# Full-size humanoid robot: product brief

**Who needs it and why**
- Operators of factory cells and laboratories laid out for people. They run the robots themselves and pay for every repair.
- It walks between stations, carries trays and boxes, and uses handles and tools made for human hands.

**Volume and cost**
- 100 robots a year.
- Cost to build: at most €70,000 each.
- Maker: a precision machine builder. At most €20,000 for tools and fixtures, and fitters for two robots a week.

**Size and mass**
- Upright height below 1.9 m; width below 600 mm with the arms hanging.
- Reach from shoulder to fingertip at least 650 mm.
- Mass 76 kg, ready to run.

**Work**
- Carries 15 kg in both arms, close to the body.
- Holds 3 kg lying in one outstretched hand.
- Walks, turns, steps sideways and balances on one leg.

**Power**
- 48 V; runs 2 hours on a charge at a mean draw of 350 W.
- Charges in the robot from the operator's 54.6 V, 4 A chargers.

**Safety**
- Emergency stop on the robot and from a hand-held sender, in two separate channels, to ISO 13850.
- After a stop it must neither collapse nor drop its load.
- It must bear its full weight at the two slings of the operator's gantry, and at a hand hold.

**Surroundings**
- Indoors, dry, level floors, up to 35 °C.
- No free-hanging cable that can snag.

**Repair**
- One technician replaces any main joint drive within half a day.
- The joint's zero position must survive the repair.

**Design reasoning**

## What the loads ask of each joint

The hard cases are one leg, one stretched arm and two loaded arms. I allow for a robot of about 81 kg.

In a working crouch the knee stands 392 × sin 27° = 178 mm ahead of the ankle. With 75 kg above it, it holds 75 × 9.81 × 0.178 = 131 N m on one leg. The 15 kg load makes that about 157.

A level arm with 3 kg in the palm, 638 mm from the shoulder, needs 19 N m for the load and about 15 for itself. Carrying 7.5 kg in each hand with the forearm level takes 74 N × 0.376 m = 28 N m at the elbow, and about 32 with forearm and hand.

Hips and knees must also be quick enough to catch a stumble, so I ask for 480°/s.

## Where 41 joints go

Each leg gets six, each arm seven, the waist one and the neck two. Each hand gets six, because a two-jaw gripper won't work tools shaped for fingers.

Shin and thigh are 392 and 370 mm long, which gives a height of 1,726 mm. Shoulder roll, arm twist and elbow drives follow one another down an upper arm of 262 mm, and the arm reaches 756 mm.

## One drive in three sizes

Twenty-one joints carry the weight. A separate drive for each would mean many small batches and many spares. I use one hollow layout in three sizes: four large (hip pitch, knee), five medium (hip roll and yaw, waist) and twelve small (arms, ankles).

The elbow drives lie crosswise within the 600 mm width, so length counts. The small drive is 94 mm long and 84 mm across.

From the front come hub, crossed roller bearing, gears, frameless motor, brake, two encoder rings and driver board. Turned 7075 housings hold them. Two screws join the halves and four close the lid, so a drive is tested and stocked whole.

## Gears for quick legs

Strain wave gears at 100:1 suit the arms: 0.5 N m × 100 × about 0.7 gives 35 N m. In a hip, 480°/s is 80 rpm and would need 8,000 rpm at the motor. The legs therefore get Wolfrom planetary sets. At 33.6:1 the hip's motor turns at 2,690 rpm.

- Large: 3.2 N m × 42.3 × 0.88 = 119 N m, rated 115, peak 250.
- Medium: 2.4 × 33.6 × 0.87 = 70 N m, rated 66, peak 185.

## A hip that shares its side load

On one leg, about 59 kg hangs some 120 mm inboard of the standing hip: 69 N m, or 81 with the load. A level roll axis would put all of it on one drive rated at 66. I lean the roll and yaw axes 45°, square to each other, so each takes 0.71 of it, or 57 N m.

The yokes between the drives are milled from 7075. Four cheeks lead the bending past the cable window into a 10 mm foot.

## Keeping the knee drive out of the knee

A drive on the knee axis would swing 370 mm from the hip. I put it 139 mm away, which cuts its share of the swing inertia about sevenfold (370²/139²). A crank and a link pass the torque down, both levers being 42 mm.

The price is force. At 250 N m the link pulls 250/0.042 = 6 kN in mid range. At both ends of the 130° travel the effective lever falls to about 18 mm, and the pull reaches 14 kN.

The link runs 65 mm beside the middle of the thigh plate and bends it with about 920 N m. Where the cable window leaves 56 mm of width, 24 mm of 7075 sees about 170 MPa even without its rib. A 12 mm plate alone would see about 620, above its yield of roughly 500. Crank and pin are 42CrMo4 with hardened, ground journals. The knee turns on two 30 × 55 × 17 taper roller bearings.

## Two drives for one ankle

One small drive gives about 25 N m, which holds the support point only 32 mm ahead of the ankle under 790 N. Two drives in the shin, each with a 68 mm crank and a rod to the heel, add up to 50 N m and 63 mm. Working against each other, they roll the foot. Using the arm's motor, brake and housings here saves another drive size.

## Hands and wrists

Each digit has a bought self-locking servo and a crossed steel link that curls the tip. A 500 N screw cylinder on a 24 mm lever tilts the wrist with 12 N m when straight. The loaded tray needs 74 N × 0.106 m = 7.8 N m. Neck, forearm twist and wrist roll use servo actuators, bought whole.

## Power for two hours

Five rows of 13 cells would hold 720 Wh, which is 2.06 h at 350 W, and fall short of two hours once they had lost 3% of their capacity. The 48 V, 18 Ah pack therefore has a sixth row, under a bulge in the battery lid, and holds 864 Wh. Brakes held at full voltage would alone take 9 × 24 + 12 × 7 = 300 W. Held at a quarter of the voltage they take a sixteenth, 19 W.

A socket on the back housing charges the pack in place, and the drive relays can't close meanwhile. Two relays in series feed the drives, each through its own contacts of the stop button and the radio receiver.

Two side fans clear the trunk. In the large and medium drives a thermal pad leads the driver's heat into the lid.

## Cables inside the joints

Supply and CAN wires run from drive to drive through bores of 13 and 8 mm, and pass the knee through its hollow axle. A rubber grip and ties keep flexing away from the soldered pads. External loops would need slack at every joint, and would snag.

## Making a hundred a year

Frames are milled from 7075, and flat panels are laser-cut 5052. The €20,000 tooling limit rules out moulds for dozens of different covers. Nearly all are printed in PA12 with 2.5 mm walls, then painted. Printing also allows screw posts and ducts wherever the frame needs them.

## Assembly and repair

Each leg is built on its hip roll drive, from yokes to foot and covers, and then seated in the hip plate. Waist, trunk, neck and head follow, then the covers of belly and flanks, the arms with theirs, and last the covers of head, chest and back.

To change a drive, the technician takes off the covers, the limb beyond it and the case screws. In hip and shoulder, a yoke's screws can be reached only with the next drive out, so the hip roll drive means taking the whole hip apart. A key pin in each hub clocks the link, and a 3 mm pin in the drive's flange clocks the case in its ring. Some plugs go on only after the wires have been threaded, so a change also means refitting plugs.

## Check against the brief

The model that follows still lacks the lighter frames, the delayed stop and the braked servos asked for below, which must be in before its release.

- **Height, width, reach:** met, at 1,726, about 530 and 756 mm; the limits are 1,900 and 600 at most, and 650 at least.
- **Mass:** missed. I estimate about 81 kg against 76. Bearings, gears, motors and brakes of the 21 drives alone weigh about 26 kg. The milled frames must shed the difference and what the braked servos add; if they can't, would the buyer accept the rest?
- **15 kg carried:** to be tested. Standing still with the upper arms hanging, shoulder and elbow need about 32 N m of their 35, and a straight wrist 7.8 of its 12. The forearm servo's bearing also takes 74 N × 0.264 m = 20 N m of tilt, which its supplier must confirm. Bent to its 60° limit, the wrist gives only 5 to 7 N m and can't hold it with the hand level. The controller must therefore keep a loaded wrist straight enough for a lever of 7.8/500 = 15.6 mm. The hands' grip on the load is to be tested.
- **3 kg outstretched:** to be tested; the shoulder needs an estimated 34 N m against 35, and the braked servos asked for below add to it, so forearm and hand must shed as much elsewhere. For a long hold its own brake can take over, with 0.6 × 100 = 60 N m. A pinch holds only about 1 kg, so heavier tools need the whole hand; which handles and tools it can work is still to be tried.
- **Walking and balance:** to be tested. One-legged crouching exceeds the knee's 115 N m rating, so it must be brief or straighter. One hip rolling inward alone meets the other side at about 11°. With the toe fully up, the ankle rolls only about 7°. The gait must be programmed to stay inside both.
- **Run time:** met until the pack has lost 19% of its capacity. A new pack gives 864/350 = 2.47 h on paper. The sixth row of cells costs about 0.6 kg.
- **Charging:** met, if the chargers have plugs for the GX16 socket.
- **Emergency stop:** both channels are there, but the sender is bought apart from the robot; conformity is to be assessed.
- **Holding after a stop:** missed in part. The knee brake holds 4 × 42.3 = 169 N m against 157, and would slip in a deeper crouch on one leg. Forearm twist, wrist roll and neck have no brakes, so a tray can tip, and a stop in mid-stride needs the gantry. Each stop channel must cut the drives only after a short delay, set by a timer of its own, in which the robot sets both feet down and each knee's share falls to about 79 N m; how long that takes has to be tested. Forearm twist and wrist roll need servos with brakes; if these are longer than the present 50 and 44 mm, forearm and hand must be redrawn round them.
- **Lifting:** met. Each of the two eye bolts bears about 41 kg and is rated at 140 kg for a straight pull, and the handle's legs see about 145 MPa under 800 N, against a yield of roughly 500.
- **35 °C:** to be tested.
- **Cables:** to be tested. Short runs at hips, ankles, wrists and neck lie open; they are tied, but need some slack for the joint.
- **Half-day repair:** to be tested, above all at the hip roll drive. The key pins keep the link to about 0.1°, and the flange pins keep the case to about as much, where its screw holes alone would let it turn about 0.3° either way. This holds provided that each spare's encoder has been set to both its pins.
- **Cost and tooling:** not costed. Shared drive sizes, printed covers and bought small actuators serve it, but parts and fixtures must be priced against the €70,000 and €20,000 before release. Whether the fitters manage two robots a week has to be timed on a first build.

design.py (build123d, millimetres) builds the pieces and their assembly, and ends with product, the parts list, where each made piece names the folder of its shop programs. Its other words: bodies: what moves as one, the first standing still; joins: how the copies of a body hold; joints: a tree, each at 0 in the pose drawn; loops: pins that close a linkage; couples: gears, screws, belts and cables; order: each copy with the way it comes from, and how far; show: about six seconds of the product at work; yearly: how many are made in a year; spec: the ratings, loads, sizes and flows of such a product; drives: what moves each axis; tools: tool points with their payload; balances: it walks, flies, swims or balances; harnesses: wires and cables with their ends, holds and runs, cut to length. Part 1 of 5:

FILE: design.py
"""Full-size electric humanoid with 41 driven joints, standing with bent knees. x points backward, y to its right, z up."""

import functools
import math
from bisect import bisect
from collections import defaultdict
from itertools import accumulate
from types import SimpleNamespace

from build123d import *


# ---------------------------------------------------------------- skeleton and pose
LEG_Y, HIP_Y, ARM_Y = 125, 80, 205  # middle planes of leg, hip and arm
ANKLE_Z, SHIN, THIGH = 60, 392, 370
SHIN_LEAN, THIGH_LEAN, HIP_TILT = 27, 30, 45
WAIST_X, WAIST_Z = 28, 1126  # output face of the waist drive
SHOULDER_X, SHOULDER_Z = 36, 1295
UPPER_ARM, FOREARM, WRIST = 262, 270, 41
ARM_SWING, ARM_TWIST, ELBOW_BEND = 3, 20, 38
NECK_X, NECK_Z = 28, 1408
LEFT, RIGHT = -1, 1
SIDES = {LEFT: "left", RIGHT: "right"}

# ---------------------------------------------------------------- skin
# Rows: height, front, back, left, right, fullness (2 is an ellipse, 6 nearly square). Limbs are those of the left side, from their upper joint.
WALL, SEAM = 2.5, 0.6
HEAD_ROWS = [(1412, -92, 72, -46, 46, 2.1), (1428, -98, 79, -54, 54, 2.1), (1450, -101, 85, -64, 64, 2.2), (1480, -101, 94, -73, 73, 2.2),
             (1520, -100, 105, -80, 80, 2.2), (1555, -95, 106, -80, 80, 2.2)]
CROWN = 79
COLLAR_ROWS = [(1338, -39, 124, -80, 80, 2.3), (1358, -32, 106, -64, 64, 2.2), (1374, -21, 88, -51, 51, 2.1), (1386, -17, 75, -46, 46, 2)]
TORSO_ROWS = [(1002, -76, 132, -104, 104, 2), (1060, -76, 132, -106, 106, 2.1), (1110, -77, 134, -119, 119, 2.7), (1170, -82, 140, -132, 132, 3),
              (1235, -84, 144, -146, 146, 3.3),
              (1295, -72, 140, -149, 149, 3.6), (1335, -52, 126, -146, 146, 3.6), (1355, -26, 106, -134, 134, 3.4), (1365, 2, 84, -112, 112, 3)]
BELLY_ROWS = [(915, -26, 84, -62, 62, 2.2), (924, -48, 104, -80, 80, 2.1), (945, -63, 119, -92, 92, 2), (980, -69, 125, -97, 97, 2),
              (1030, -69, 125, -97, 97, 2), (1088, -69, 125, -97, 97, 2)]
APRON_ROWS = [(815, -72, -20, -20, 20, 2.5), (860, -86, -10, -25, 25, 3), (900, -86, -10, -26, 26, 3), (950, -74, -10, -26, 26, 3)]
THIGH_ROWS = [(-370, -57, 55, -46, 55, 3.6), (-320, -71, 44, -52, 56, 3.4), (-260, -84, 39, -68, 57, 3.4), (-200, -91, 43, -85, 57, 3.9),
              (-138, -94, 55, -90, 57, 4.2), (-80, -101, 76, -87, 56, 3.7), (-25, -101, 83, -76, 50, 3), (0, -98, 83, -71, 44, 3)]
THIGH_CROWN, KNEE_CAP = 82, 56
SHIN_ROWS = [(-342, -32, 25, -34, 34, 2.6), (-322, -35, 29, -37, 37, 2.6), (-290, -41, 46, -43, 43, 2.8), (-245, -47, 59, -49, 49, 3),
             (-200, -52, 60, -53.5, 53.5, 3.6), (-150, -56, 58, -55, 55, 4), (-100, -60, 52, -55, 55, 3.7), (-55, -62, 42, -55, 55, 3),
             (4, -64, 36, -55, 55, 2.9)]
SHOULDER_ROWS = [(-128, -50, 54, -48, 48, 2.1), (-107, -54, 62, -48, 48, 2.8), (-80, -58, 63.5, -49, 49, 2.9), (-40, -64, 66, -51, 51, 3),
                 (0, -66, 67, -51, 51, 3.4)]
SHOULDER_CROWN = 50
BICEPS_ROWS = [(-296, -45, 48, -56, 44, 4.4), (-262, -46, 49, -56, 45, 4.4), (-225, -47, 49, -55, 46, 3.6), (-175, -49, 50, -50, 48, 2.3),
               (-129, -50, 53, -48, 48, 2.1)]
CUFF_ROWS = [(-112, -45, 43, -43, 45, 2), (-85, -48, 43, -44, 57, 2.3), (-55, -50, 44, -45, 62, 3), (0, -42, 42, -45, 63, 4)]
FOREARM_ROWS = [(-262, -33, 35, -27, 27, 2.5), (-230, -37, 44, -33, 33, 2.4), (-190, -40, 47, -37, 37, 2.3), (-150, -43, 45, -40, 40, 2.2),
                (-113, -45, 43, -43, 43, 2)]
PALM_ROWS = [(-86, -42, 44, -19, 17, 6), (-60, -43, 45, -20, 22, 5.5), (-30, -41, 44, -23, 25, 4.5), (0, -36, 38, -26, 26, 4)]
# These run backward: x, bottom, top, left, right, fullness. The foot is the upper half of its rows.
PACK_ROWS = [(86, 1040, 1348, -72, 72, 3), (110, 1024, 1350, -92, 92, 3.5), (135, 1024, 1349, -96, 96, 4.4), (160, 1036, 1342, -91, 91, 5.5),
             (182, 1046, 1332, -80, 80, 6), (189, 1056, 1320, -69, 69, 5), (192, 1080, 1294, -46, 46, 4)]
FOOT_ROWS = [(-140, -32, 40, -52, 52, 2.6), (-105, -40, 48, -52, 52, 2.6), (-60, -48, 56, -46, 46, 2.8), (0, -48, 56, -44, 44, 3),
             (40, -52, 60, -47, 47, 3), (60, -54, 62, -47, 47, 3)]
TOE, HEEL = 50, 42


# ---------------------------------------------------------------- modelling helpers
def sin(degrees):
    return math.sin(math.radians(degrees))


def cos(degrees):
    return math.cos(math.radians(degrees))


def section(z, x0, x1, y0, y1, n, corner=0):
    """A closed outline at height z, between an ellipse and a rectangle; corner makes its front inner quarter fuller."""
    turns = [k * math.pi / 200 for k in range(401)]
    full = lambda c, t: math.copysign(abs(c) ** (2 / (n + corner * (t > 1.5 * math.pi))), c) if abs(c) > 1e-9 else 0
    fine = [Vector((x0 + x1 - (x1 - x0) * full(math.cos(t), t)) / 2, (y0 + y1 - (y1 - y0) * full(math.sin(t), t)) / 2, z) for t in turns]
    run = [0, *accumulate((b - a).length for a, b in zip(fine, fine[1:]))]
    spots = [(bisect(run, s := run[-1] * (k + 0.37) / 24) - 1, s) for k in range(24)]
    points = [fine[i] + (fine[i + 1] - fine[i]) * ((s - run[i]) / (run[i + 1] - run[i])) for i, s in spots]
    return Wire([Edge.make_spline(points, periodic=True, parameters=list(range(25)))])


def even(rows):
    """Rows at even steps, on curves that pass through the given ones and never overshoot them."""
    steps = [math.hypot(b[0] - a[0], max(abs(v - u) for u, v in zip(a[1:5], b[1:5]))) for a, b in zip(rows, rows[1:])]
    rates = [[(v - u) / h for u, v in zip(a, b)] for a, b, h in zip(rows, rows[1:], steps)]
    slopes = [rates[0], *([2 * p * q / (p + q) if p * q > 0 else 0 for p, q in zip(a, b)] for a, b in zip(rates, rates[1:])), rates[-1]]
    out, count = [], min(max(round(sum(steps) / 16), 12), 30)
    for i in range(count):
        s, k = i * sum(steps) / (count - 1), 0
        while k < len(steps) - 1 and s > steps[k]:
            s, k = s - steps[k], k + 1
        t, h = s / steps[k], steps[k]
        out.append([(1 + 2 * t) * (1 - t) ** 2 * a + t * (1 - t) ** 2 * h * p + t * t * (3 - 2 * t) * b + t * t * (t - 1) * h * q for a, b, p,
                    q in zip(rows[k], rows[k + 1], slopes[k], slopes[k + 1])])
    return out


def closing(row, depth, powers):
    """Rows that round an end off over depth; the powers say how long each of its two widths stays full."""
    z, x0, x1, y0, y1, n = row
    out = []
    for t in (0.25, 0.5, 0.7, 0.85, 0.94, 0.98, 0.996):
        a, b = ((high - low) / 2 * (1 - t**p) ** (1 / p) for low, high, p in zip((x0, y0), (x1, y1), powers))
        out.append((z + depth * t, (x0 + x1) / 2 - a, (x0 + x1) / 2 + a, (y0 + y1) / 2 - b, (y0 + y1) / 2 + b, n))
    return out


def skin(rows, wall=0, start=None, end=None, at=Plane.XY, corner=0):
    """A smooth solid through rows. start, end: "shut", (depth, power, power) for a round end, or None for an open one. With wall: the room inside, which runs past open ends."""
    if wall:
        near = [(rows[max(k - 1, 0)], rows[min(k + 1, len(rows) - 1)]) for k in range(len(rows))]
        rows = [(r[0], *(r[i] + wall * min(math.hypot(1, (b[i] - a[i]) / (b[0] - a[0])), 3) * (1 if i % 2 else -1) for i in range(1, 5)), r[5]) for r,
                (a, b) in zip(rows, near)]
    for way, how in ((-1, start), (1, end)):
        *rest, last = rows[::way]
        if isinstance(how, tuple):
            rows = [*rest, last, *closing(last, way * (how[0] - wall), how[1:])][::way]
        else:
            rows = [*rest, (last[0] + way * (-wall if how else bool(wall)), *last[1:])][::way]
    return Solid.make_loft([at * section(*r, corner) for r in even(rows)])


BACKWARD = Plane((0, 0, 0), x_dir=(0, 0, 1), z_dir=(1, 0, 0))  # for rows that run along x
SKINS = {
    "head": dict(rows=HEAD_ROWS, end=(CROWN, 2.1, 2.1)),
    "collar": dict(rows=COLLAR_ROWS),
    "apron": dict(rows=APRON_ROWS, start=(25, 2, 2)),
    "torso": dict(rows=TORSO_ROWS, end="shut"),
    "pack": dict(rows=PACK_ROWS, end="shut", at=BACKWARD),
    "belly": dict(rows=BELLY_ROWS, start="shut"),
    "thigh": dict(rows=THIGH_ROWS, start=(KNEE_CAP, 2, 3.6), end=(THIGH_CROWN, 2.1, 2.6), corner=3.5),
    "shin": dict(rows=SHIN_ROWS),
    "foot": dict(rows=FOOT_ROWS, start=(TOE, 2.4, 2.2), end=(HEEL, 4, 2.2), at=BACKWARD),
    "shoulder": dict(rows=SHOULDER_ROWS, end=(SHOULDER_CROWN, 5, 2)),
    "biceps": dict(rows=BICEPS_ROWS),
    "cuff": dict(rows=CUFF_ROWS, end=(38, 2, 12)),
    "forearm": dict(rows=FOREARM_ROWS),
    "palm": dict(rows=PALM_ROWS, end=(26, 5, 2)),
}


@functools.cache
def form(name, wall=0):
    return skin(wall=wall, **SKINS[name])


# ---------------------------------------------------------------- frames of the links, in the pose
KNEE_X, KNEE_Z = -SHIN * sin(SHIN_LEAN), ANKLE_Z + SHIN * cos(SHIN_LEAN)
HIP_X, HIP_Z = KNEE_X + THIGH * sin(THIGH_LEAN), KNEE_Z + THIGH * cos(THIGH_LEAN)
WORLD = Location()
THIGH_AT = {s: Pos(HIP_X, s * LEG_Y, HIP_Z) * Rot(0, THIGH_LEAN, 0) for s in SIDES}
SHIN_AT = {s: Pos(KNEE_X, s * LEG_Y, KNEE_Z) * Rot(0, -SHIN_LEAN, 0) for s in SIDES}
FOOT_AT = {s: Pos(0, s * LEG_Y, 0) for s in SIDES}
SHOULDER_AT = {s: Pos(SHOULDER_X, s * ARM_Y, SHOULDER_Z) * Rot(0, ARM_SWING, 0) for s in SIDES}
BICEPS_AT = {s: SHOULDER_AT[s] * Rot(0, 0, -s * ARM_TWIST) for s in SIDES}
FOREARM_AT = {s: BICEPS_AT[s] * Pos(0, 0, -UPPER_ARM) * Rot(0, ELBOW_BEND, 0) for s in SIDES}
HAND_AT = {s: FOREARM_AT[s] * Pos(0, 0, -FOREARM - WRIST) for s in SIDES}


SHEET = {"x": Plane.YZ, "y": Plane.XZ, "z": Plane.XY}  # outlines are drawn in (y, z), (x, z) and (x, y)
AXIS = {"x": Vector(1, 0, 0), "y": Vector(0, 1, 0), "z": Vector(0, 0, 1)}
FAR = 2000
PITCH = {2: 0.4, 2.5: 0.45, 3: 0.5, 4: 0.7, 5: 0.8, 6: 1, 8: 1.25, 10: 1.5}
CLEAR = {2: 2.4, 2.5: 2.9, 3: 3.4, 4: 4.5, 5: 5.5, 6: 6.6}
CAP = {2: (3.8, 1.5), 2.5: (4.5, 2), 3: (5.5, 2.5), 4: (7, 3), 5: (8.5, 4), 6: (10, 5)}  # ISO 4762: head, key
BUTTON = {2.5: (4.7, 1.4, 1.5), 3: (5.7, 1.65, 2), 5: (9.5, 2.75, 3)}  # ISO 7380: head, its height, key
TAPPING, TAPPING_PILOT, FINE_TAPPING, FINE_PILOT = 2.9, 2.3, 2.2, 1.75
TAPPING_HEAD = {FINE_TAPPING: (4.2, 1.8), TAPPING: (5.5, 2.4)}
EDGE = 0.4  # lead-in chamfer on turned edges
PRESS, SLIP = 0.03, 0.06  # on the diameter
BUSH_FLANGE, BUSH_RIM = 1, 4  # a flanged bush's flange: its thickness, and its width from the bore
FRAME_DOWEL, DOWEL_LONG, DOWEL_SLIP = 6, 10, 0.05  # a dowel is pressed into one piece, and slides into an oversize reamed hole of the other


def spot(axis, point, level):
    """The point in space at that level along the axis."""
    return SHEET[axis].from_local_coords(point) + AXIS[axis] * level


def polar(radius, degrees, centre=(0, 0)):
    return (centre[0] + radius * cos(degrees), centre[1] + radius * sin(degrees))


def circle_of(diameter, count, first=None, centre=(0, 0)):
    """A bolt circle; unless told, its first hole lies half a step off the first axis."""
    return [polar(diameter / 2, (180 / count if first is None else first) + 360 * k / count, centre) for k in range(count)]


def belt(*pegs, grow=0):
    """The face inside a band drawn anticlockwise round pegs (x, y, radius); it passes inside those of negative radius."""
    pegs = [(x, y, r + grow) for x, y, r in pegs]
    ways = [math.atan2(b[1] - a[1], b[0] - a[0]) + math.asin((a[2] - b[2]) / math.dist(a[:2], b[:2])) for a, b in zip(pegs, pegs[1:] + pegs[:1])]
    on = lambda peg, way: Vector(peg[0] + peg[2] * math.sin(way), peg[1] - peg[2] * math.cos(way))
    edges = []
    for k, peg in enumerate(pegs):
        turn = math.copysign((math.copysign(1, peg[2]) * (ways[k] - ways[k - 1])) % math.tau, peg[2])
        if abs(peg[2] * turn) > 1e-5:
            edges.append(Edge.make_three_point_arc(on(peg, ways[k - 1]), on(peg, ways[k - 1] + turn / 2), on(peg, ways[k])))
        edges.append(Edge.make_line(on(peg, ways[k]), on(pegs[(k + 1) % len(pegs)], ways[k])))
    return Face(Wire(edges))


def oblong(u0, u1, v0, v1, r=0):
    return belt((u0 + r, v0 + r, r), (u1 - r, v0 + r, r), (u1 - r, v1 - r, r), (u0 + r, v1 - r, r))


def polygon(*corners):
    return Face(Wire.make_polygon(corners))


def disc(radius, centre=(0, 0)):
    return Face(Wire.make_circle(radius, Plane((*centre, 0))))


def prism(axis, outline, low=-FAR, high=FAR):
    return Solid.extrude(Pos(AXIS[axis] * low) * (SHEET[axis] * outline), AXIS[axis] * (high - low))


def pad(axis, outline, low=-FAR, high=FAR, mode=Mode.ADD):
    """Extrudes an outline between two levels along an axis."""
    extrude(Pos(AXIS[axis] * low) * (SHEET[axis] * outline), amount=high - low, dir=AXIS[axis], mode=mode)


def pocket(axis, outline, low=-FAR, high=FAR):
    pad(axis, outline, low, high, Mode.SUBTRACT)


def rods(axis, points, d, a, b):
    return [Solid.make_cylinder(d / 2, abs(b - a), Plane(spot(axis, p, min(a, b)), z_dir=AXIS[axis])) for p in points]


def holes(axis, points, d, a=-FAR, b=FAR):
    add(rods(axis, points, d, a, b), mode=Mode.SUBTRACT)


def tapped(axis, points, m, face, depth):
    """Blind threads, drilled three pitches deeper; depth has the sign of their direction."""
    holes(axis, points, m, face, face + depth)
    holes(axis, points, round((m - PITCH[m]) * 20) / 20, face, face + depth + math.copysign(3 * PITCH[m], depth))


def dowelled(axis, points, face, way):
    """Blind reamed holes for half of a frame dowel, with room for the reamer's lead."""
    holes(axis, points, FRAME_DOWEL, face, face + way * (DOWEL_LONG / 2 + 2))


def counterbored(axis, points, m, seat, way):
    holes(axis, points, CLEAR[m])
    holes(axis, points, CAP[m][0] + 1, seat, seat + way * FAR)


def turned(*corners, edge=EDGE, mode=Mode.ADD):
    """Revolves corners (diameter, z), given anticlockwise, about z, and chamfers the outer ones."""
    ring, points = [Vector(d / 2, z) for d, z in corners], []
    for before, here, after in zip(ring[-1:] + ring, ring, ring[1:] + ring[:1]):
        a, b = before - here, after - here
        size = min(edge, 0.4 * a.length, 0.4 * b.length)
        outer = size and here.X and b.cross(a).Z > 0.9 * a.length * b.length
        points += [here + a.normalized() * size, here + b.normalized() * size] if outer else [here]
    revolve(Plane.XZ * polygon(*points), Axis.Z, mode=mode)


def handed(side):
    """Pieces are drawn for the left side; the right one is their mirror image."""
    if side == RIGHT:
        mirror(about=Plane.XZ, mode=Mode.REPLACE)


def female(axis, points, m, a, b):
    """The tapped holes of a bought unit."""
    return [{"male": False, "d": m, "pitch": PITCH[m], "from": spot(axis, p, a), "to": spot(axis, p, b)} for p in points]


def thread(male, d, pitch, a, b):
    return {"male": male, "d": d, "pitch": pitch, "from": [0, 0, a], "to": [0, 0, b]}


# ---------------------------------------------------------------- standard parts
def make_ring(bore, outside, low, high, edge=EDGE):
    with BuildPart() as ring:
        turned((bore, low), (outside, low), (outside, high), (bore, high), edge=edge)
    return ring.part


def make_outer_ring(bore, outside, width):
    return make_ring((bore + outside) / 2 + 0.1, outside, 0, width, 0.3)


def make_inner_ring(bore, outside, width):
    return make_ring(bore, (bore + outside) / 2, 0, width, 0.3)


def make_cap_screw(m, length):
    with BuildPart() as screw:
        turned((0, -length), (m, -length), (m, 0), (CAP[m][0], 0), (CAP[m][0], m), (0, m), edge=0)
        pocket("z", polygon(*circle_of(CAP[m][1] / cos(30), 6)), m / 2)
    return screw.part


def make_button_screw(m, length):
    head, high, key = BUTTON[m]
    with BuildPart() as screw:
        turned((0, -length), (m, -length), (m, 0), (head, 0), (head, high / 3), (0.6 * head, high), (0, high), edge=0)
        pocket("z", polygon(*circle_of(key / cos(30), 6)), high / 3)
    return screw.part


def make_tapping_screw(d, length):
    head, high = TAPPING_HEAD[d]
    with BuildPart() as screw:
        turned((0, -length), (d, -length), (d, 0), (head, 0), (head, high / 2), (0.7 * head, high), (0, high), edge=0)
        pocket("z", oblong(-d / 2, d / 2, -0.3, 0.3), 0.7)
        pocket("z", oblong(-0.3, 0.3, -d / 2, d / 2), 0.7)
    return screw.part


def make_set_screw(m, length):
    with BuildPart() as screw:
        turned((0, -length), (m, -length), (m, 0), (0, 0))
        pocket("z", polygon(*circle_of(m / 2 / cos(30), 6)), -m / 2)
    return screw.part


def make_dowel(d, length):
    return make_ring(0, d, 0, length, d / 10)


def make_spring_pin(d, length):
    """As fitted."""
    with BuildPart() as pin:
        add(make_ring(0.6 * d, d, 0, length, d / 20))
        pocket("z", oblong(-0.06 * d, 0.06 * d, -d, 0))
    return pin.part


def make_bush(bore, length):
    return make_ring(bore + 0.04, bore + 2, 0, length, 0.3)


def make_flanged_bush(bore, length):
    """ISO 3547; the back of its flange lies on z = 0."""
    inside, low, rim = bore + 0.04, BUSH_FLANGE - length, bore + 2 * BUSH_RIM
    with BuildPart() as bush:
        turned((inside, low), (bore + 2, low), (bore + 2, 0), (rim, 0), (rim, BUSH_FLANGE), (inside, BUSH_FLANGE), edge=0.3)
    return bush.part


def make_shoulder_screw(m, d, length, head, high):
    """Its shoulder stands on z = 0."""
    with BuildPart() as screw:
        turned((0, -m - 2), (m, -m - 2), (m, 0), (d - 0.03, 0), (d - 0.03, length), (head, length), (head, length + high), (0, length + high), edge=0)
        pocket("z", polygon(*circle_of(0.6 * d, 6)), length + high / 3)
    return screw.part


def make_hexagon(bore, flats, high):
    with BuildPart() as nut:
        pad("z", polygon(*circle_of(flats / cos(30), 6)), 0, high)
        holes("z", [(0, 0)], bore)
    return nut.part


# ---------------------------------------------------------------- joint modules
# The output face lies on z = 0, the motor toward +z, the socket toward +x.
PILOT_HIGH, LOCK_WIDE, NUT_WIDE, SEAL_WIDE = 3, 4.5, 3.5, 3.5
RING_PITCH, RELIEF = 0.75, 1.5  # threads of the lock rings
SPANNER_PINS, SPANNER_PIN, SPANNER_DEEP = 8, 1.8, 2.5  # a socket with this many pins draws a lock ring up to 14 kN, on high-strength thread lock
RACE_PRESS, RACE_GLUE = 0.015, 0.03  # on the diameter: the crossed roller bearing is pressed on the hub, and bonded in the housing
THIN_WIDE, FLOOR, SPIGOT, LID, BOARD = 4, 5, 2, 2, 1.6
BOSS_HIGH, RING_SEAT, KEY_PROUD = 4.5, 2.5, 4  # what stays under the screws of flexspline and output ring; how far the key pin stands out of the hub
TUBE_FOOT, TUBE_ROOM, MESH = 1, 0.4, 0.1  # the cable tube's shoulder in the hub, and its room in the gears; play of the teeth
LID_M, JOINING_M, JOINING_SEAT = 2.5, 2.5, 6.5  # these screws hold a module together by itself, so that it is tested and stocked whole
BOLTS, INNER_BOLTS = 8, 12
CASE_PIN = 3  # it stands out of the case's flange, opposite the socket, and clocks the case in its ring
FLAT, LIP, GRIP_LIP = 0.6, 0.3, 0.8  # flats of the motor shaft; squeeze of the seal; lips of the cable grip
PHASE_ANGLE, BRAKE_ANGLE, BRAKE_STEP = 180, 290, 3
BRAKE_PIN, DISH, DISH_ROOM = 0.8, 2, 0.2  # the brake's magnet is sunk in a dish, under the end windings
SHIM = 0.4  # under the output's encoder ring, picked for the gap under the read head
HALL_OUT, HALL_ANGLE = 0.5, 60  # the motor's Hall chip stands just outside its ring's edge, where the field turns in the chip's plane
HEAT_BOSS, HEAT_GAP, HEAT_PAD = (-31, -22, -18, 18), 0.8, 1  # the lid takes the heat of a wide driver's six switches through a pad
WAIST_WAY, WAIST_BUNDLE = 20, 7.4  # the leg chains pass through the waist drive and its lid


def module(**sizes):
    m = SimpleNamespace(**sizes)
    m.gear_end = m.gear_z + m.gear_wide
    m.split = m.gear_z + m.gear_wide / 2 - 0.25  # where the two housings meet
    m.bearing_end = m.bearing_z + m.roller[2]
    m.seat = m.gear_end - m.spot + m.gear_m + 2.5  # the face that the link bears on
    m.stack_z = m.seat + 0.5 + (m.windings - m.stack) / 2
    m.floor_z = m.seat + m.windings + 1
    m.brake_z = m.floor_z + FLOOR - m.sunk
    m.rear_z = m.brake_z - 1 - THIN_WIDE  # the motor's rear bearing
    m.brake_end = m.brake_z + m.brake_wide
    m.disc_z, m.shaft_end = m.brake_end - 6.5, m.brake_end + 1.3
    m.steady_z = m.shaft_end - THIN_WIDE  # the cable tube's bearing
    m.board_z = m.brake_end + 6
    m.lid_z = m.board_z + m.headroom
    m.end = m.lid_z + LID
    m.middle = m.seat + m.ring / 2
    m.out_holes, m.case_holes = circle_of(m.out_circle, BOLTS), circle_of(m.case_circle, BOLTS)
    m.boss_holes = circle_of(m.boss_circle, 3, 40) + circle_of(m.boss_circle, 3, 80)  # in pairs, between the dowels
    m.dowel, m.dowel_holes = m.boss_m + 1, circle_of(m.boss_circle, 3, 0)  # they carry the peak torque
    m.key, m.key_hole = m.out_circle / 2, m.dowel + DOWEL_SLIP  # a pin on the bolt circle clocks the link, so that its zero survives a repair
    m.gear_holes, m.joining_holes = circle_of(m.gear_circle, INNER_BOLTS), circle_of(m.case_circle, 2, 90)
    m.case_pin = (-m.case_circle / 2, 0)
    sun, first, second = m.teeth
    m.fixed_teeth, m.output_teeth = sun + 2 * first, sun + first + second
    m.cage_ratio = 1 + m.fixed_teeth / sun
    m.ratio = m.cage_ratio / (1 - m.fixed_teeth * second / (m.output_teeth * first))
    m.cage_z = m.flange + RING_SEAT + m.boss_m + 0.3
    m.lid_holes, m.board_holes = circle_of((m.neck + m.motor) / 2, 4), circle_of(m.board - 9, 4)
    across = lambda r, angle, steps: [polar(k, angle + 90, polar(r, angle)) for k in steps]
    m.phase_pins = [polar(m.board / 2 - 4 - m.phase_in * abs(k), PHASE_ANGLE, polar(k * m.phase_step, PHASE_ANGLE + 90)) for k in (-1, 0, 1)]
    m.brake_pins = across(m.brake / 2 - 2, BRAKE_ANGLE, (-BRAKE_STEP / 2, BRAKE_STEP / 2))
    m.bus_pads = [((k - (m.pads - 1) / 2) * (m.wire + 2), -m.board_hole / 2 - 3.5) for k in range(m.pads)]
    return m


# The legs' gear sets are Wolfrom trains: the sun drives stepped planets in a free cage, whose first step rolls in the fixed ring and whose second
# turns the output ring. teeth: sun, first and second step. The ratios are 64.5 (small), 33.6 (medium) and 42.3 (large), at 79, 87 and 88 per cent.
# notch: for the plugs. scale, poles: outside of the output's encoder ring; inside and outside of the motor's. steady: the cable tube's bearing.
# The brakes are pulled in at 48 V and held at a quarter of that. The large output bearing bears 52 kN at rest; the knee's link gives it 20.
WIDE_BOARD = dict(board=80, wire=2.3, pads=5, bundle=4.6, pegs=[], board_hole=17, notch=26, phase_pin=2, phase_step=12, phase_in=2, headroom=13, cooled=True,
                  brake=67, brake_wide=19, magnet=60, sunk=7, pull=24, shaft=25, shaft_bore=21, thin=32, tube=17, way=13, steady=(15, 21), scale=34,
                  poles=(42, 50), out_m=5, gear_m=4, boss_m=5, flange=8.5, ring=12)
SMALL = module(name="Small", case=84, neck=70, case_circle=77, case_m=3, case_thread=7, pilot=32, out_circle=44, out_m=4, flange=7, ring=8,
               roller=(60, 76, 8), bearing_z=6, ledge=71, lock=78,
               gear=70, gear_z=28, gear_wide=7.5, gear_circle=62, gear_m=3, spot=0, cup=50.8, boss=32, boss_circle=24, boss_m=4,
               tooth=0.5, teeth=(53, 19, 18), planets=8,
               motor=60, gap=43, rotor=33, stack=10, windings=19, shaft=20, shaft_bore=17, thin=27, tube=12, way=8, steady=(10, 15),
               brake=45, brake_wide=14, magnet=40, sunk=6, pull=7, board=58, wire=1.2, pads=4, bundle=2.9, light=0, pegs=[(17.32, -2.35), (17.32, 2.35)],
               board_hole=13, notch=20, phase_pin=1.5, phase_step=5, phase_in=0, headroom=11, cooled=False, scale=29, poles=(32, 39),
               torque=0.5, hold=0.6, grams=dict(roller=80, wave=(125, 50, 80), planetary=(125, 110, 34, 90), stator=138, rotor=54, brake=110))
MEDIUM = module(name="Medium", case=112, neck=95, case_circle=104, case_m=4, case_thread=9, pilot=42, out_circle=60,
                roller=(80, 96, 8), bearing_z=6, ledge=91, lock=98,
                gear=85, gear_z=30.5, gear_wide=10, gear_circle=75, spot=0, cup=63.5, boss=40, boss_circle=30, tooth=0.7, teeth=(47, 19, 17), planets=6,
                motor=85, gap=63, rotor=51, light=9, stack=23, windings=34, torque=2.4, hold=3,
                grams=dict(roller=110, wave=(190, 70, 140), planetary=(210, 155, 55, 140), stator=460, rotor=190, brake=370), **WIDE_BOARD)
LARGE = module(name="Large", case=130, neck=110, case_circle=121, case_m=5, case_thread=10, pilot=52, out_circle=76,
               roller=(100, 125, 13), bearing_z=5, ledge=114, lock=127,
               gear=110, gear_z=29, gear_wide=7, gear_circle=100, spot=1, cup=88, boss=52, boss_circle=40, tooth=1, teeth=(34, 26, 23), planets=6,
               motor=100, gap=75, rotor=62, light=12, stack=20, windings=30, torque=3.2, hold=4,
               grams=dict(roller=400, planetary=(195, 240, 44, 310), stator=590, rotor=225, brake=380), **WIDE_BOARD)


def make_gear_housing(m):
    outer, front, web = m.roller[1] + RACE_GLUE, m.bearing_z - LOCK_WIDE, m.bearing_end + NUT_WIDE + 1
    with BuildPart() as housing:
        turned((m.lock, front), (m.case, front), (m.case, m.split), (m.gear, m.split), (m.gear, m.gear_z), (m.cup + 2, m.gear_z), (m.cup + 2, web),
               (m.ledge, web), (m.ledge, m.bearing_end), (outer, m.bearing_end), (outer, m.bearing_z + RELIEF), (m.lock, m.bearing_z + RELIEF))
        holes("z", m.gear_holes, m.gear_m, web, m.gear_z)
        tapped("z", m.case_holes, m.case_m, m.split, -m.case_thread)
        tapped("z", m.joining_holes, JOINING_M, m.split, -7)
    return housing.part


def spanner_holes(diameter, face, way):
    holes("z", circle_of(diameter, SPANNER_PINS), SPANNER_PIN, face, face + SPANNER_DEEP * way)


def make_outer_lock_ring(m):
    with BuildPart() as ring:
        add(make_ring(m.roller[1] - 6, m.lock, m.bearing_z - LOCK_WIDE, m.bearing_z))
        spanner_holes(m.roller[1] - 2.4, m.bearing_z - LOCK_WIDE, 1)
    return ring.part


def make_inner_lock_ring(m):
    low = m.bearing_end
    with BuildPart() as ring:
        add(make_ring(m.roller[0] - 1, m.roller[0] + 7, low, low + NUT_WIDE))
        spanner_holes(m.roller[0] + 3.2, low + NUT_WIDE, -1)
    return ring.part


def make_lip_seal(m):
    shaft, bore, top = m.roller[0] + 4, m.roller[1] - 6, m.bearing_z - 0.5
    low = top - SEAL_WIDE
    with BuildPart() as seal:
        turned((bore, low), (bore, top), (bore - 2, top), (bore - 2, low + 1), (shaft + 2, low + 1), (shaft + 0.4, low + 3), (shaft - 2 * LIP, low + 2.2),
               (shaft + 1.4, low), edge=0)
    return seal.part


def make_output_hub(m):
    bore, seat, low = m.roller[0], m.roller[0] + RACE_PRESS, m.bearing_end
    with BuildPart() as hub:
        turned((m.way + 7, -PILOT_HIGH), (m.pilot - SLIP / 2, -PILOT_HIGH), (m.pilot - SLIP / 2, 0), (bore + 4, 0), (bore + 4, m.bearing_z),
               (seat, m.bearing_z), (seat, low - RELIEF),
               (bore - 2, low - RELIEF), (bore - 2, low), (bore - 1, low), (bore - 1, low + NUT_WIDE), (m.cup + 2.5, low + NUT_WIDE),
               (m.cup + 2.5, m.flange), (m.tube, m.flange), (m.tube, TUBE_FOOT), (m.way, TUBE_FOOT), (m.way, TUBE_FOOT - 0.6))
        holes("z", m.out_holes, m.out_m)
        holes("z", m.boss_holes, m.boss_m)
        holes("z", [*m.dowel_holes, (m.key, 0)], m.dowel)
    return hub.part


def make_cable_tube(m, stock=0):
    """Pressed into the hub. Its far end runs in a bearing in the motor shaft, right under the encoder ring, so that the ring keeps its place under the
    read head when the limb's load tilts the hub. stock: what is left on both diameters for grinding."""
    outside, neck, end = m.tube + PRESS + stock, m.steady[0] + stock, m.brake_end + 3
    with BuildPart() as tube:
        turned((m.way, TUBE_FOOT), (outside, TUBE_FOOT), (outside, m.steady_z), (neck, m.steady_z), (neck, end), (m.way, end), edge=0)
    return tube.part


def make_encoder_shim(m):
    return make_ring(m.steady[0] + 0.1, m.tube, 0, SHIM, 0)


def make_circular_spline(m):
    with BuildPart() as spline:
        add(make_ring(m.cup + 0.1, m.gear, m.gear_z, m.gear_end))  # the fine teeth are drawn smooth
        holes("z", m.gear_holes, CLEAR[m.gear_m])
    return spline.part


def make_flexspline(m):
    low, cup, bore = m.flange + 1, m.cup - 0.1, m.tube + TUBE_ROOM
    with BuildPart() as spline:
        turned((bore, m.flange), (m.boss, m.flange), (m.boss, low), (cup - 4, low), (cup - 0.6, low + 2), (cup - 0.6, m.gear_z - 1),
               (cup, m.gear_z), (cup, m.gear_end), (cup - 1.8, m.gear_end),
               (cup - 1.8, low + 2.3), (cup - 4.5, low + 0.6), (m.boss, low + 0.6), (m.boss, m.flange + BOSS_HIGH), (bore, m.flange + BOSS_HIGH),
               edge=0)
        holes("z", m.boss_holes, CLEAR[m.boss_m])
        holes("z", m.dowel_holes, m.dowel + SLIP)
    return spline.part


def flatted_bore(m, low=-FAR):
    """Gears and brake are driven by the two flats of the motor shaft, and bonded against their ends."""
    half = m.shaft / 2 - FLAT + SLIP / 2
    pocket("z", disc((m.shaft + SLIP) / 2) & oblong(-half, half, -FAR, FAR), low)


def make_wave_generator(m):
    race, top = m.cup - 2, m.gear_end - 0.3
    with BuildPart() as plug:
        turned((0, m.gear_z), (race, m.gear_z), (race, top), (race - 3, top), (race - 3, top - 2), (race - 9, top - 2), (race - 9, top), (0, top),
               edge=0.3)
        flatted_bore(m)
    return plug.part


def make_ring_gear(m):
    with BuildPart() as gear:
        add(make_ring(m.tooth * m.fixed_teeth, m.gear, m.gear_z, m.gear_end))  # all teeth are drawn smooth at their pitch circles
        holes("z", m.gear_holes, CLEAR[m.gear_m])
        holes("z", m.gear_holes, CAP[m.gear_m][0] + 0.5, m.gear_end - m.spot)
    return gear.part


def make_output_ring_gear(m):
    """A cup with the second ring's teeth in its rim; its screws are sunk under the cage."""
    bore, inside, outside = m.tube + TUBE_ROOM, m.tooth * m.output_teeth, m.cup + 1.5
    seat, top, rim = m.flange + RING_SEAT, m.cage_z - 0.3, m.gear_z - 0.5
    with BuildPart() as gear:
        turned((bore, m.flange), (m.boss, m.flange), (m.boss, m.flange + 1), (outside, m.flange + 1), (outside, rim), (inside, rim), (inside, m.flange + 3),
               (m.boss + 1, m.flange + 3), (m.boss + 1, top), (m.shaft + 2, top), (m.shaft + 2, seat), (bore, seat), edge=0)
        holes("z", m.boss_holes, CLEAR[m.boss_m])
        holes("z", m.boss_holes, CAP[m.boss_m][0] + 0.5, seat)
        holes("z", m.dowel_holes, m.dowel + SLIP)
    return gear.part


def make_planet_carrier(m):
    """The free cage with its stepped planets; it runs on the sun's hub."""
    sun, first, second = (m.tooth * count for count in m.teeth)
    planets, top = circle_of(sun + first, m.planets), m.gear_end - 0.3
    with BuildPart() as carrier:
        add(make_ring(m.shaft + 3 + MESH, sun + first + second / 2, m.cage_z, m.cage_z + 1.5, 0))
        add(rods("z", planets, 0.4 * second, m.cage_z, top))
        add(rods("z", planets, second - 2 * MESH, m.cage_z + 1.7, m.gear_z))
        add(rods("z", planets, first - 2 * MESH, m.gear_z, top - 0.2))
    return carrier.part


def make_sun_gear(m):
    hub, pitch, top = m.shaft + 3, m.tooth * m.teeth[0], m.gear_end - 0.3
    with BuildPart() as gear:
        turned((m.tube + 1, m.cage_z + 0.2), (hub, m.cage_z + 0.2), (hub, m.gear_z), (pitch, m.gear_z), (pitch, top), (m.tube + 1, top), edge=0.3)
        flatted_bore(m, m.gear_z - 0.2)
    return gear.part


def make_motor_housing(m):
    wall, end = m.seat + 0.5, m.floor_z + SPIGOT
    with BuildPart() as housing:
        turned((m.gear, m.split), (m.case, m.split), (m.case, m.seat), (m.neck - SLIP, m.seat), (m.neck - SLIP, end), (m.motor + SLIP, end),
               (m.motor + SLIP, m.stack_z), (m.motor - 2, m.stack_z),
               (m.motor - 2, wall), (m.thin, wall), (m.thin, wall - THIN_WIDE), (m.thin - 2.5, wall - THIN_WIDE), (m.thin - 2.5, m.gear_end + 0.5),
               (m.gear, m.gear_end + 0.5))
        holes("z", m.case_holes, CLEAR[m.case_m])
        holes("z", m.gear_holes, CAP[m.gear_m][0] + 1, m.split, m.seat - 2)  # room for the heads
        holes("z", m.joining_holes, CLEAR[JOINING_M])
        holes("z", m.joining_holes, 5, m.split + JOINING_SEAT)
        holes("z", [m.case_pin], CASE_PIN, m.seat + KEY_PROUD - DOWEL_LONG - 1)
        tapped("z", m.lid_holes, LID_M, end, -8)
    return housing.part


def make_stator(m):
    """Laminations, end windings, and three phase pins that are soldered into the driver board."""
    low, top, inner, outer = m.seat + 1, m.floor_z - 1.5, m.gap + 2.6, m.motor - 3.2
    with BuildPart() as stator:
        turned((inner, low), (outer, low), (outer, m.stack_z), (m.motor, m.stack_z), (m.motor, m.stack_z + m.stack), (outer, m.stack_z + m.stack),
               (outer, top), (inner, top),
               (inner, m.stack_z + m.stack), (m.gap, m.stack_z + m.stack), (m.gap, m.stack_z), (inner, m.stack_z))
        for x, y in m.phase_pins:
            with Locations(Rot(0, 0, math.degrees(math.atan2(y, x))) * Pos((m.board + outer) / 4 - 4, 0, top - 0.5)):
                Box(abs(outer - m.board) / 2 + 4, 6, 2)
        add(rods("z", m.phase_pins, m.phase_pin, top - 1, m.board_z + BOARD + 1))
    return stator.part


def make_rotor(m):
    with BuildPart() as rotor:
        add(make_ring(m.rotor, m.gap - 1.2, m.stack_z - 1, m.stack_z + m.stack + 1, 0))
        with Locations((0, 0, m.stack_z + m.stack / 2)), PolarLocations(m.gap / 2 - 0.6, 20):
            Box(4, 0.6, m.stack + 2, mode=Mode.SUBTRACT)  # between the magnets
    return rotor.part


def make_motor_shaft(m):
    front, low, top, seat, end = m.seat + 0.5, m.stack_z - 1, m.rear_z - 1, m.steady[1] + RACE_GLUE, m.shaft_end
    bore = [(seat, m.steady_z - 1), (m.shaft_bore, m.steady_z - 1), (m.shaft_bore, m.gear_z)] if m.shaft_bore > seat else [(seat, m.gear_z)]
    with BuildPart() as shaft:
        turned((m.shaft, m.gear_z), (m.shaft, front), (m.shaft + 2.5, front), (m.shaft + 2.5, low - 2),
               (m.rotor + 2, low - 2), (m.rotor + 2, low), (m.rotor - SLIP, low), (m.rotor - SLIP, top),
               (m.shaft + 2.5, top), (m.shaft + 2.5, m.rear_z - 0.1), (m.shaft, m.rear_z - 0.1), (m.shaft, end), (seat, end), *bore, edge=0.3)
        for way in (-1, 1):
            beyond = oblong(*sorted((way * (m.shaft / 2 - FLAT), way * m.shaft)), -m.shaft, m.shaft)
            pocket("z", beyond, high=m.gear_end - 0.3)
            pocket("z", beyond, m.disc_z)
        if m.light:
            holes("z", circle_of((m.rotor + m.shaft + 2.5) / 2, 6), m.light)
    return shaft.part


def make_brake_housing(m):
    floor, recess, under, boss = m.floor_z + FLOOR, m.magnet + DISH_ROOM, m.brake_z - DISH, m.thin + 2 * DISH
    with BuildPart() as housing:
        turned((m.thin, m.rear_z), (boss, m.rear_z), (boss, under), (m.magnet + 2 * DISH, under), (m.magnet + 2 * DISH, m.floor_z), (m.motor, m.floor_z),
               (m.motor, m.floor_z + SPIGOT), (m.neck - 0.2, m.floor_z + SPIGOT), (m.neck - 0.2, m.lid_z), (m.motor, m.lid_z), (m.motor, floor),
               (recess, floor), (recess, m.brake_z), (m.thin - 2.5, m.brake_z), (m.thin - 2.5, m.rear_z + THIN_WIDE), (m.thin, m.rear_z + THIN_WIDE))
        holes("z", m.lid_holes, CLEAR[LID_M])
        holes("z", m.board_holes, 2.5, m.floor_z, floor)
        holes("z", m.phase_pins, m.phase_pin + 1.5, m.floor_z, floor)
        pocket("z", oblong(m.motor / 2 - 6, m.neck, -m.notch / 2, m.notch / 2), m.board_z + 0.6)
    return housing.part


def make_brake_body(m):
    """Magnet with its coil and springs, armature and counter plate, with four posts for the board and two coil pins."""
    floor, back, plate, hub = m.floor_z + FLOOR, m.brake_z + DISH_ROOM, m.brake_end - 2, m.shaft + 6
    with BuildPart() as body:
        turned((m.shaft + 1, back), (m.magnet, back), (m.magnet, floor), (m.brake, floor), (m.brake, m.brake_end), (hub, m.brake_end), (hub, plate),
               (m.brake - 7, plate), (m.brake - 7, plate - 1.7), (hub, plate - 1.7), (hub, m.disc_z - 0.5), (m.shaft + 1, m.disc_z - 0.5), edge=0)
        add(rods("z", m.board_holes, 5.6, floor, m.board_z))
        add(rods("z", m.brake_pins, BRAKE_PIN, m.brake_end, m.board_z + BOARD + 1))
        holes("z", m.board_holes, CLEAR[2.5])
    return body.part


def make_brake_disc(m):
    low, top = m.disc_z, m.brake_end
    with BuildPart() as friction:
        turned((0, low), (m.shaft + 5, low), (m.shaft + 5, top - 3.6), (m.brake - 8, top - 3.6), (m.brake - 8, top - 2.1), (m.shaft + 5, top - 2.1),
               (m.shaft + 5, top - 0.2), (0, top - 0.2), edge=0)
        flatted_bore(m)
    return friction.part


def make_motor_encoder_ring(m):
    """A steel dish with a magnet ring of as many poles as the rotor has; its field dies away long before the output's read head."""
    low, (inside, outside) = m.brake_end + 0.3, m.poles
    with BuildPart() as ring:
        turned((m.shaft + SLIP, low), (outside, low), (outside, low + 2.7), (inside, low + 2.7), (inside, low + 1), (m.shaft + SLIP, low + 1), edge=0)
    return ring.part


def make_output_encoder_ring(m):
    """Two tracks of fine poles on a steel back, which give the absolute angle as a vernier does; their field reaches 1 mm."""
    return make_ring(m.steady[0] + RACE_GLUE, m.scale, m.shaft_end + SHIM, m.brake_end + 3, 0)


def make_driver_board(m):
    with BuildPart() as board:
        pad("z", disc(m.board / 2), 0, BOARD)
        holes("z", [(0, 0)], m.board_hole)
        holes("z", m.board_holes, 2.7)
        holes("z", m.phase_pins, m.phase_pin + 0.3)
        holes("z", m.brake_pins, BRAKE_PIN + 0.3)
        holes("z", m.bus_pads, m.wire)
        if m.pegs:
            holes("z", m.pegs, 3)  # Molex 43650
    return board.part


def make_cable_grip(m, bundle=None):
    """It sits in the driver's middle hole and squeezes the wires, so that they don't flex at their pads."""
    bore, hole, lip = 0.9 * (bundle or m.bundle), m.board_hole, m.board_hole + 2 * GRIP_LIP
    with BuildPart() as grip:
        turned((bore, -1.2), (hole - 1, -1.2), (lip, -0.4), (lip, 0), (hole, 0), (hole, BOARD), (lip, BOARD), (lip, BOARD + 1), (bore, BOARD + 1),
               edge=0)
    return grip.part


def make_lid(m, hole=0):
    with BuildPart() as lid:
        turned((hole, m.lid_z), (m.neck - 0.2, m.lid_z), (m.neck - 0.2, m.end), (m.motor - 10, m.end), (m.motor - 10, m.end + 0.8),
               (hole, m.end + 0.8), edge=0 if m.cooled else EDGE)
        holes("z", m.lid_holes, CLEAR[LID_M])
        if m.cooled:
            pad("z", oblong(*HEAT_BOSS, 2), m.board_z + BOARD + HEAT_GAP, m.lid_z)
    return lid.part


def make_thermal_pad():
    """It sticks to the lid's boss at z = 0, and is squeezed against the board."""
    with BuildPart() as cushion:
        pad("z", oblong(*HEAT_BOSS, 2), -HEAT_PAD, 0)
    return cushion.part


# ---------------------------------------------------------------- small servo actuators, bought whole
# As the modules: output face on z = 0. The bus enters at the side and passes through to a socket in the output.
def servo(**sizes):
    s = SimpleNamespace(**sizes)
    s.out_holes, s.case_holes = circle_of(s.out_circle, 4), circle_of(s.case_circle, 4)
    return s


SERVO = servo(name="Servo", case=50, length=50, out=34, pilot=16, out_circle=26, case_circle=38, m=3, grams=300, volts=48, size=11, rating=(5, 11))
WRIST_SERVO = servo(name="Wrist servo", case=40, length=44, out=28, pilot=11, out_circle=19, case_circle=28, m=2.5, grams=200, volts=12, size=11,
                    rating=(6, 11))
SERVO_THREAD, SERVO_WELL = 7, 4


def make_servo_case(s):
    with BuildPart() as case:
        turned((s.out + 0.1, 1), (s.case, 1), (s.case, 12), (s.case - 1, 12), (s.case - 1, 13), (s.case, 13), (s.case, s.length), (0, s.length),
               (0, 10.05), (s.out + 0.1, 10.05))
        holes("z", s.case_holes, s.m, s.length - SERVO_THREAD, s.length)
    return case.part


def make_servo_output(s):
    with BuildPart() as output:
        turned((s.pilot - 2, -2), (s.pilot - SLIP / 2, -2), (s.pilot - SLIP / 2, 0), (s.out, 0), (s.out, 10), (0, 10), (0, SERVO_WELL),
               (s.pilot - 2, SERVO_WELL), edge=0.3)
        holes("z", s.out_holes, s.m, 0, SERVO_THREAD)
    return output.part


# ---------------------------------------------------------------- yokes and forks
FOOT_THICK, FORK_SEAT = 10, 6  # plates on an output; what stays under a sunk head
ROLL_REACH, YAW_REACH, SHOULDER_REACH, TWIST_DROP = 72, 81, 62, 149
HIP_CROSS = YAW_REACH + MEDIUM.middle  # from the hip's centre to where its two leaning axes cross
FORK_HALF, GROOVE, GROOVE_TIE, TIE_HOLE = 21, 7, -45, 3.4
TIE_MOUNT = (10, 8, 3)
WINDOW_HALF, WINDOW_LONG, WINDOW_CORNER, ELBOW_WINDOW = 10, 16, 4.5, 10  # where the cable leaves a yoke
PILOT_DEEP, SLOT_HALF, SLOT_CORNER = PILOT_HIGH + 1, 15, 8  # in the foot of an arm's yoke
CHEEK_IN, CHEEK_OUT, CHEEK_HIGH, CHEEK_ROOT, CHEEK_RUN_OUT = 35.5, 46, 26, 3.2, 25  # on the hip's yokes
BAND_POSTS, STEM, STEM_HALF = [(0, 0)], 7, 15
SHOULDER_POSTS, BICEPS_POSTS = [(-13, -40), (13, -40)], [(60, 0), (77, 0)]
ELBOW_COVER_POSTS, CUFF_POSTS = [polar(39.5, angle) for angle in (90, 135, 225, 270)], [(-13, -42), (13, -42)]


def make_tie_mount():
    long, wide, high = TIE_MOUNT
    with BuildPart() as mount:
        pad("z", oblong(-long / 2, long / 2, -wide / 2, wide / 2, 1), 0, high)
        pocket("y", oblong(-1.6, 1.6, 0.75, high - 0.95))
    return mount.part


def case_seat(axis, m, centre=(0, 0), low=-FAR, high=FAR, pin=180):
    """The bore and holes for a module's case. pin: the direction of its clocking pin, opposite the socket."""
    holes(axis, [centre], m.neck, low, high)
    holes(axis, circle_of(m.case_circle, BOLTS, centre=centre), CLEAR[m.case_m], low, high)
    holes(axis, [polar(m.case_circle / 2, pin, centre)], CASE_PIN + DOWEL_SLIP, low, high)


def yoke_holes(held, carrier, reach, pilot_deep=FOOT_THICK, window=WINDOW_LONG):
    """The cable leaves by a window under the foot."""
    inner, high = reach - FOOT_THICK, held.ring / 2 + 6
    case_seat("z", held)
    pocket("x", oblong(-WINDOW_HALF, WINDOW_HALF, -high, high, WINDOW_CORNER), max(inner - window, held.neck / 2 + 4), inner)
    holes("x", [(0, 0)], carrier.pilot, reach - pilot_deep, reach)
    holes("x", carrier.out_holes, CLEAR[carrier.out_m], inner, reach)
    holes("x", [(0, -carrier.key)], carrier.key_hole, inner, reach)


def yoke_plan(held, reach, half, waist):
    return belt((0, 0, held.case / 2 + 2), *[(x, -y, r) for x, y, r in waist], (reach, -half, 0), (reach, half, 0), *waist[::-1])


def yoke(held, carrier, reach, waist=(), window=WINDOW_LONG):
    """A ring round one module, on a foot that is screwed to another's output at x = reach. The pilot's seat is blind, and the cable passes by a slot
    as wide as the window, so that both legs stand on the foot with their whole width."""
    half, inner = carrier.out_circle / 2 + 7, reach - FOOT_THICK
    pad("z", yoke_plan(held, reach, half, waist or [(inner - 8, half + 8, -8)]), -held.ring / 2, held.ring / 2)
    pad("x", oblong(-half, half, -half, half, half - 9), inner, reach)
    pocket("x", oblong(-WINDOW_HALF, WINDOW_HALF, -SLOT_HALF, SLOT_HALF, SLOT_CORNER), inner, reach)
    yoke_holes(held, carrier, reach, PILOT_DEEP, window)


def hip_yoke(held, reach, waist=()):
    """A yoke with four cheeks, which take the leg's bending moment from the ring's screws round the window into the foot. They stand outside the foot's
    screws, and run out in a radius."""
    rim, inner, hub, plan = held.ring / 2, reach - FOOT_THICK, MEDIUM.out_circle / 2 + 7, yoke_plan(held, reach, CHEEK_OUT, waist)
    toe = held.case_holes[1][0] + CAP[held.case_m][0] / 2 + 1
    slope = [(inner - 2, CHEEK_HIGH - 8, 8), (toe, rim + CHEEK_RUN_OUT, -CHEEK_RUN_OUT), (0, rim, 0)]
    blend = (math.sqrt((hub + 10) ** 2 - (CHEEK_HIGH + 10) ** 2) + 0.5, CHEEK_HIGH + 10)
    edge = [(CHEEK_OUT, CHEEK_HIGH, 0), (*blend, -10), (0, 0, hub), (-blend[0], blend[1], -10), (-CHEEK_OUT, CHEEK_HIGH, 0)]
    pad("z", plan, -CHEEK_HIGH, CHEEK_HIGH)
    keep("y", belt((reach, -CHEEK_HIGH, 0), (reach, CHEEK_HIGH, 0), *slope, *[(x, -z, r) for x, z, r in slope[::-1]]))
    pocket("z", oblong(-FAR, inner, -CHEEK_IN, CHEEK_IN, CHEEK_ROOT))
    holes("z", [(0, 0)], held.case + 1.5, -FAR, -rim)
    pad("z", plan, -rim, rim)
    pad("x", belt(*edge, *[(-y, -z, r) for y, z, r in edge]), inner, reach)
    yoke_holes(held, MEDIUM, reach)


def make_hip_roll_yoke():
    with BuildPart() as part:
        hip_yoke(MEDIUM, ROLL_REACH)
    return part.part

def make_hip_yaw_yoke():
    with BuildPart() as part:
        hip_yoke(LARGE, YAW_REACH, [(*polar(LARGE.case / 2 + 22.5, 51), -20)])  # its waist clears the thigh's inner cover
    return part.part


def make_shoulder_yoke():
    with BuildPart() as part:
        yoke(SMALL, SMALL, SHOULDER_REACH)
        holes("y", BAND_POSTS, 3, SMALL.neck / 2 - 1, FAR)
        holes("y", BAND_POSTS, 3, -FAR, 1 - SMALL.neck / 2)
    return part.part


def make_elbow_yoke():
    with BuildPart() as part:
        reach = UPPER_ARM - TWIST_DROP
        inner = reach - FOOT_THICK
        pad("z", oblong(52, 85, 1 - STEM_HALF, STEM_HALF - 1, 5), -STEM, STEM)
        yoke(SMALL, SMALL, reach, [(52, STEM_HALF + 12, -12), (76, STEM_HALF + 12, -12), (inner - 3, SMALL.out_circle / 2 + 4, 3)], ELBOW_WINDOW / 2)
        pocket("z", oblong(inner - ELBOW_WINDOW, inner, -WINDOW_HALF, WINDOW_HALF, WINDOW_CORNER), -STEM, STEM)
        holes("z", BICEPS_POSTS, CLEAR[3])
        holes("z", ELBOW_COVER_POSTS, 3)
    return part.part


def fork(low, groove_end):
    """The cheek on a small module's output, with a groove for the cable; it reaches down to z = low."""
    near, far, hub = SMALL.middle, SMALL.middle + FOOT_THICK, SMALL.out_circle / 2 + 7
    waist = -math.sqrt((hub + 10) ** 2 - (FORK_HALF + 10) ** 2) - 0.5
    pad("x", belt((0, 0, hub), (-FORK_HALF - 10, waist, -10), (-FORK_HALF, low, 0), (FORK_HALF, low, 0), (FORK_HALF + 10, waist, -10)), near, far)
    holes("x", [(0, 0)], SMALL.pilot)
    counterbored("x", SMALL.out_holes, SMALL.out_m, near + FORK_SEAT, 1)
    holes("x", [(0, SMALL.key)], SMALL.key_hole)
    pocket("x", oblong(-GROOVE / 2, GROOVE / 2, groove_end, 0, GROOVE / 2 - 0.2), far - 5)
    pocket("x", oblong(-GROOVE, GROOVE, GROOVE_TIE - GROOVE / 2, GROOVE_TIE + GROOVE / 2, GROOVE / 2 - 0.2), far - 5)
    holes("x", [(y, GROOVE_TIE) for y in (-4, 4)], TIE_HOLE)


def fork_foot(radius):
    near, far = SMALL.middle - 1, SMALL.middle + FOOT_THICK
    return belt((0, 0, radius), (near, -FORK_HALF - 8, -8), (far, -FORK_HALF, 0), (far, FORK_HALF, 0), (near, FORK_HALF + 8, -8))


TWIST_SEAT = SMALL.seat - TWIST_DROP
TWIST_SOCKET = SMALL.board_z + 6 - TWIST_DROP
ELBOW_FOOT, SERVO_FOOT = -62, 6


def make_shoulder_fork():
    with BuildPart() as part:
        fork(TWIST_SEAT + SMALL.ring, TWIST_SOCKET)
        pocket("x", oblong(-10, 10, TWIST_SOCKET - 6, TWIST_SOCKET + 11, 4))
        pad("z", fork_foot(SMALL.case / 2 + 2), TWIST_SEAT, TWIST_SEAT + SMALL.ring)
        case_seat("z", SMALL, high=TWIST_SEAT + SMALL.ring)
        holes("x", SHOULDER_POSTS, 3)
    return part.part


def make_elbow_fork():
    far = SMALL.middle + FOOT_THICK
    with BuildPart() as part:
        fork(ELBOW_FOOT + SERVO_FOOT, ELBOW_FOOT - 5)
        pad("z", fork_foot(SERVO.case / 2), ELBOW_FOOT, ELBOW_FOOT + SERVO_FOOT)
        pocket("x", oblong(-GROOVE / 2, GROOVE / 2, ELBOW_FOOT - 5, ELBOW_FOOT + 10), far - 5)
        holes("z", SERVO.case_holes, CLEAR[SERVO.m], ELBOW_FOOT, ELBOW_FOOT + SERVO_FOOT)
        holes("x", CUFF_POSTS, 3)
    return part.part


# ---------------------------------------------------------------- pelvis
# The hip plate lies on the seats of the roll drives: x runs back and up, z forward and up.
PLATE_X, PLATE_Z = HIP_X + (HIP_CROSS - ROLL_REACH - MEDIUM.seat) * sin(HIP_TILT), HIP_Z + (HIP_CROSS + ROLL_REACH + MEDIUM.seat) * cos(HIP_TILT)
SPINE_HALF, SPINE_FRONT, SPINE_BACK, HORN = 15, WAIST_X - 74, WAIST_X + 74, 23
SPINE_BOLTS = [(x, y) for x in (-50, 0, 122) for y in (-7.5, 7.5)]
WAIST_SEAT = WAIST_Z - MEDIUM.seat
WAIST_DOWELS, SPINE_DOWELS = [(WAIST_X + x, 0) for x in (-64, 64)], [(-38, 0), (110, 0)]
WAIST_BOLTS = [(x, y) for x, _ in WAIST_DOWELS for y in (-7.5, 7.5)]
BELLY_POSTS, APRON_POSTS = [(0, 1022), (0, 1046)], [(0, 890), (0, 915)]
IMU_AT, IMU_BOLTS = (-18, 940), [(-18, 926), (-18, 954)]


def make_hip_plate():
    ring = MEDIUM.case / 2 + 2
    with BuildPart() as plate:
        pad("z", belt((0, -HIP_Y, ring), (80, -SPINE_HALF - 22, -20), (124, -9, 8), (124, 9, 8), (80, SPINE_HALF + 22, -20), (0, HIP_Y, ring)), 0,
            MEDIUM.ring)
        for y in (-HIP_Y, HIP_Y):
            case_seat("z", MEDIUM, (0, y), pin=180 - math.copysign(45, y))
        holes("z", SPINE_BOLTS, CLEAR[5])
        holes("z", SPINE_DOWELS, FRAME_DOWEL + DOWEL_SLIP)
    return plate.part


def make_pelvis_spine():
    top, slope = WAIST_SEAT - MEDIUM.ring, PLATE_Z - PLATE_X + MEDIUM.ring / cos(HIP_TILT)  # it stands on the plate, where z = x + slope
    front, back, dip = SPINE_FRONT + HORN, SPINE_BACK - HORN, 972
    with BuildPart() as spine:
        pad("y", belt((SPINE_FRONT, SPINE_FRONT + slope + 4, 0), (SPINE_FRONT + 4, SPINE_FRONT + slope + 4, 0), (SPINE_BACK, SPINE_BACK + slope, 0),
                      (SPINE_BACK, top, 0), (back, top, 0),
                      (back - 6, back + slope + 16, -6), (dip - slope - 16, dip + 6, -6), (front + 6, dip + 6, -6), (front, top, 0),
                          (SPINE_FRONT, top, 0)), -SPINE_HALF, SPINE_HALF)
        with Locations(Pos(PLATE_X, 0, PLATE_Z) * Rot(0, -HIP_TILT, 0)):
            tapped("z", SPINE_BOLTS, 5, MEDIUM.ring, 10)
            dowelled("z", SPINE_DOWELS, MEDIUM.ring, 1)
        tapped("z", WAIST_BOLTS, 5, top, -10)
        dowelled("z", WAIST_DOWELS, top, -1)
        tapped("x", BELLY_POSTS + APRON_POSTS, 3, SPINE_FRONT, 7)
        tapped("x", BELLY_POSTS, 3, SPINE_BACK, -7)
        tapped("y", IMU_BOLTS, 3, -SPINE_HALF, 7)
    return spine.part


def make_waist_ring():
    with BuildPart() as ring:
        pad("z", belt((WAIST_X, 0, MEDIUM.case / 2 + 2), (SPINE_BACK - 8, -9, 8), (SPINE_BACK - 8, 9, 8), (WAIST_X, 0, MEDIUM.case / 2 + 2),
                      (SPINE_FRONT + 8, 9, 8), (SPINE_FRONT + 8, -9, 8)), WAIST_SEAT - MEDIUM.ring, WAIST_SEAT)
        case_seat("z", MEDIUM, (WAIST_X, 0), pin=45)
        holes("z", WAIST_BOLTS, CLEAR[5])
        holes("z", WAIST_DOWELS, FRAME_DOWEL + DOWEL_SLIP)
    return ring.part


def make_inertial_unit():
    x, z = IMU_AT
    with BuildPart() as unit:
        pad("y", oblong(x - 11, x + 11, z - 18, z + 18, 3), -SPINE_HALF - 2, -SPINE_HALF)
        pad("y", oblong(x - 11, x + 11, z - 10, z + 10, 2), -SPINE_HALF - 11, -SPINE_HALF)
        holes("y", IMU_BOLTS, CLEAR[3])
    return unit.part


# ---------------------------------------------------------------- thigh and knee, inside
KNEE_DRIVE, KNEE_OUT = (-19, -138), 32  # its axis in the thigh, and its output face
THIGH_IN = KNEE_OUT - LARGE.seat
THIGH_THICK, THIGH_STEP = 2 * LARGE.ring, -45
THIGH_WEB, THIGH_OUT, HIP_FACE = THIGH_IN - LARGE.ring, THIGH_IN - THIGH_THICK, LEG_Y - HIP_Y - LARGE.middle
KNEE_LEVER, LEVER_ANGLE, KNEE_PIN, LINK_THICK = 42, 120, 16, 9
JOURNAL, JOURNAL_LONG, PIN_SHANK, PIN_SUNK = KNEE_PIN - 0.03, LINK_THICK + 0.2, 14, 30  # f7 in the bushes
LEVER, LEVER_STEP = polar(KNEE_LEVER, LEVER_ANGLE), 22  # on the shin; its boss is slimmer where the knee's cover passes
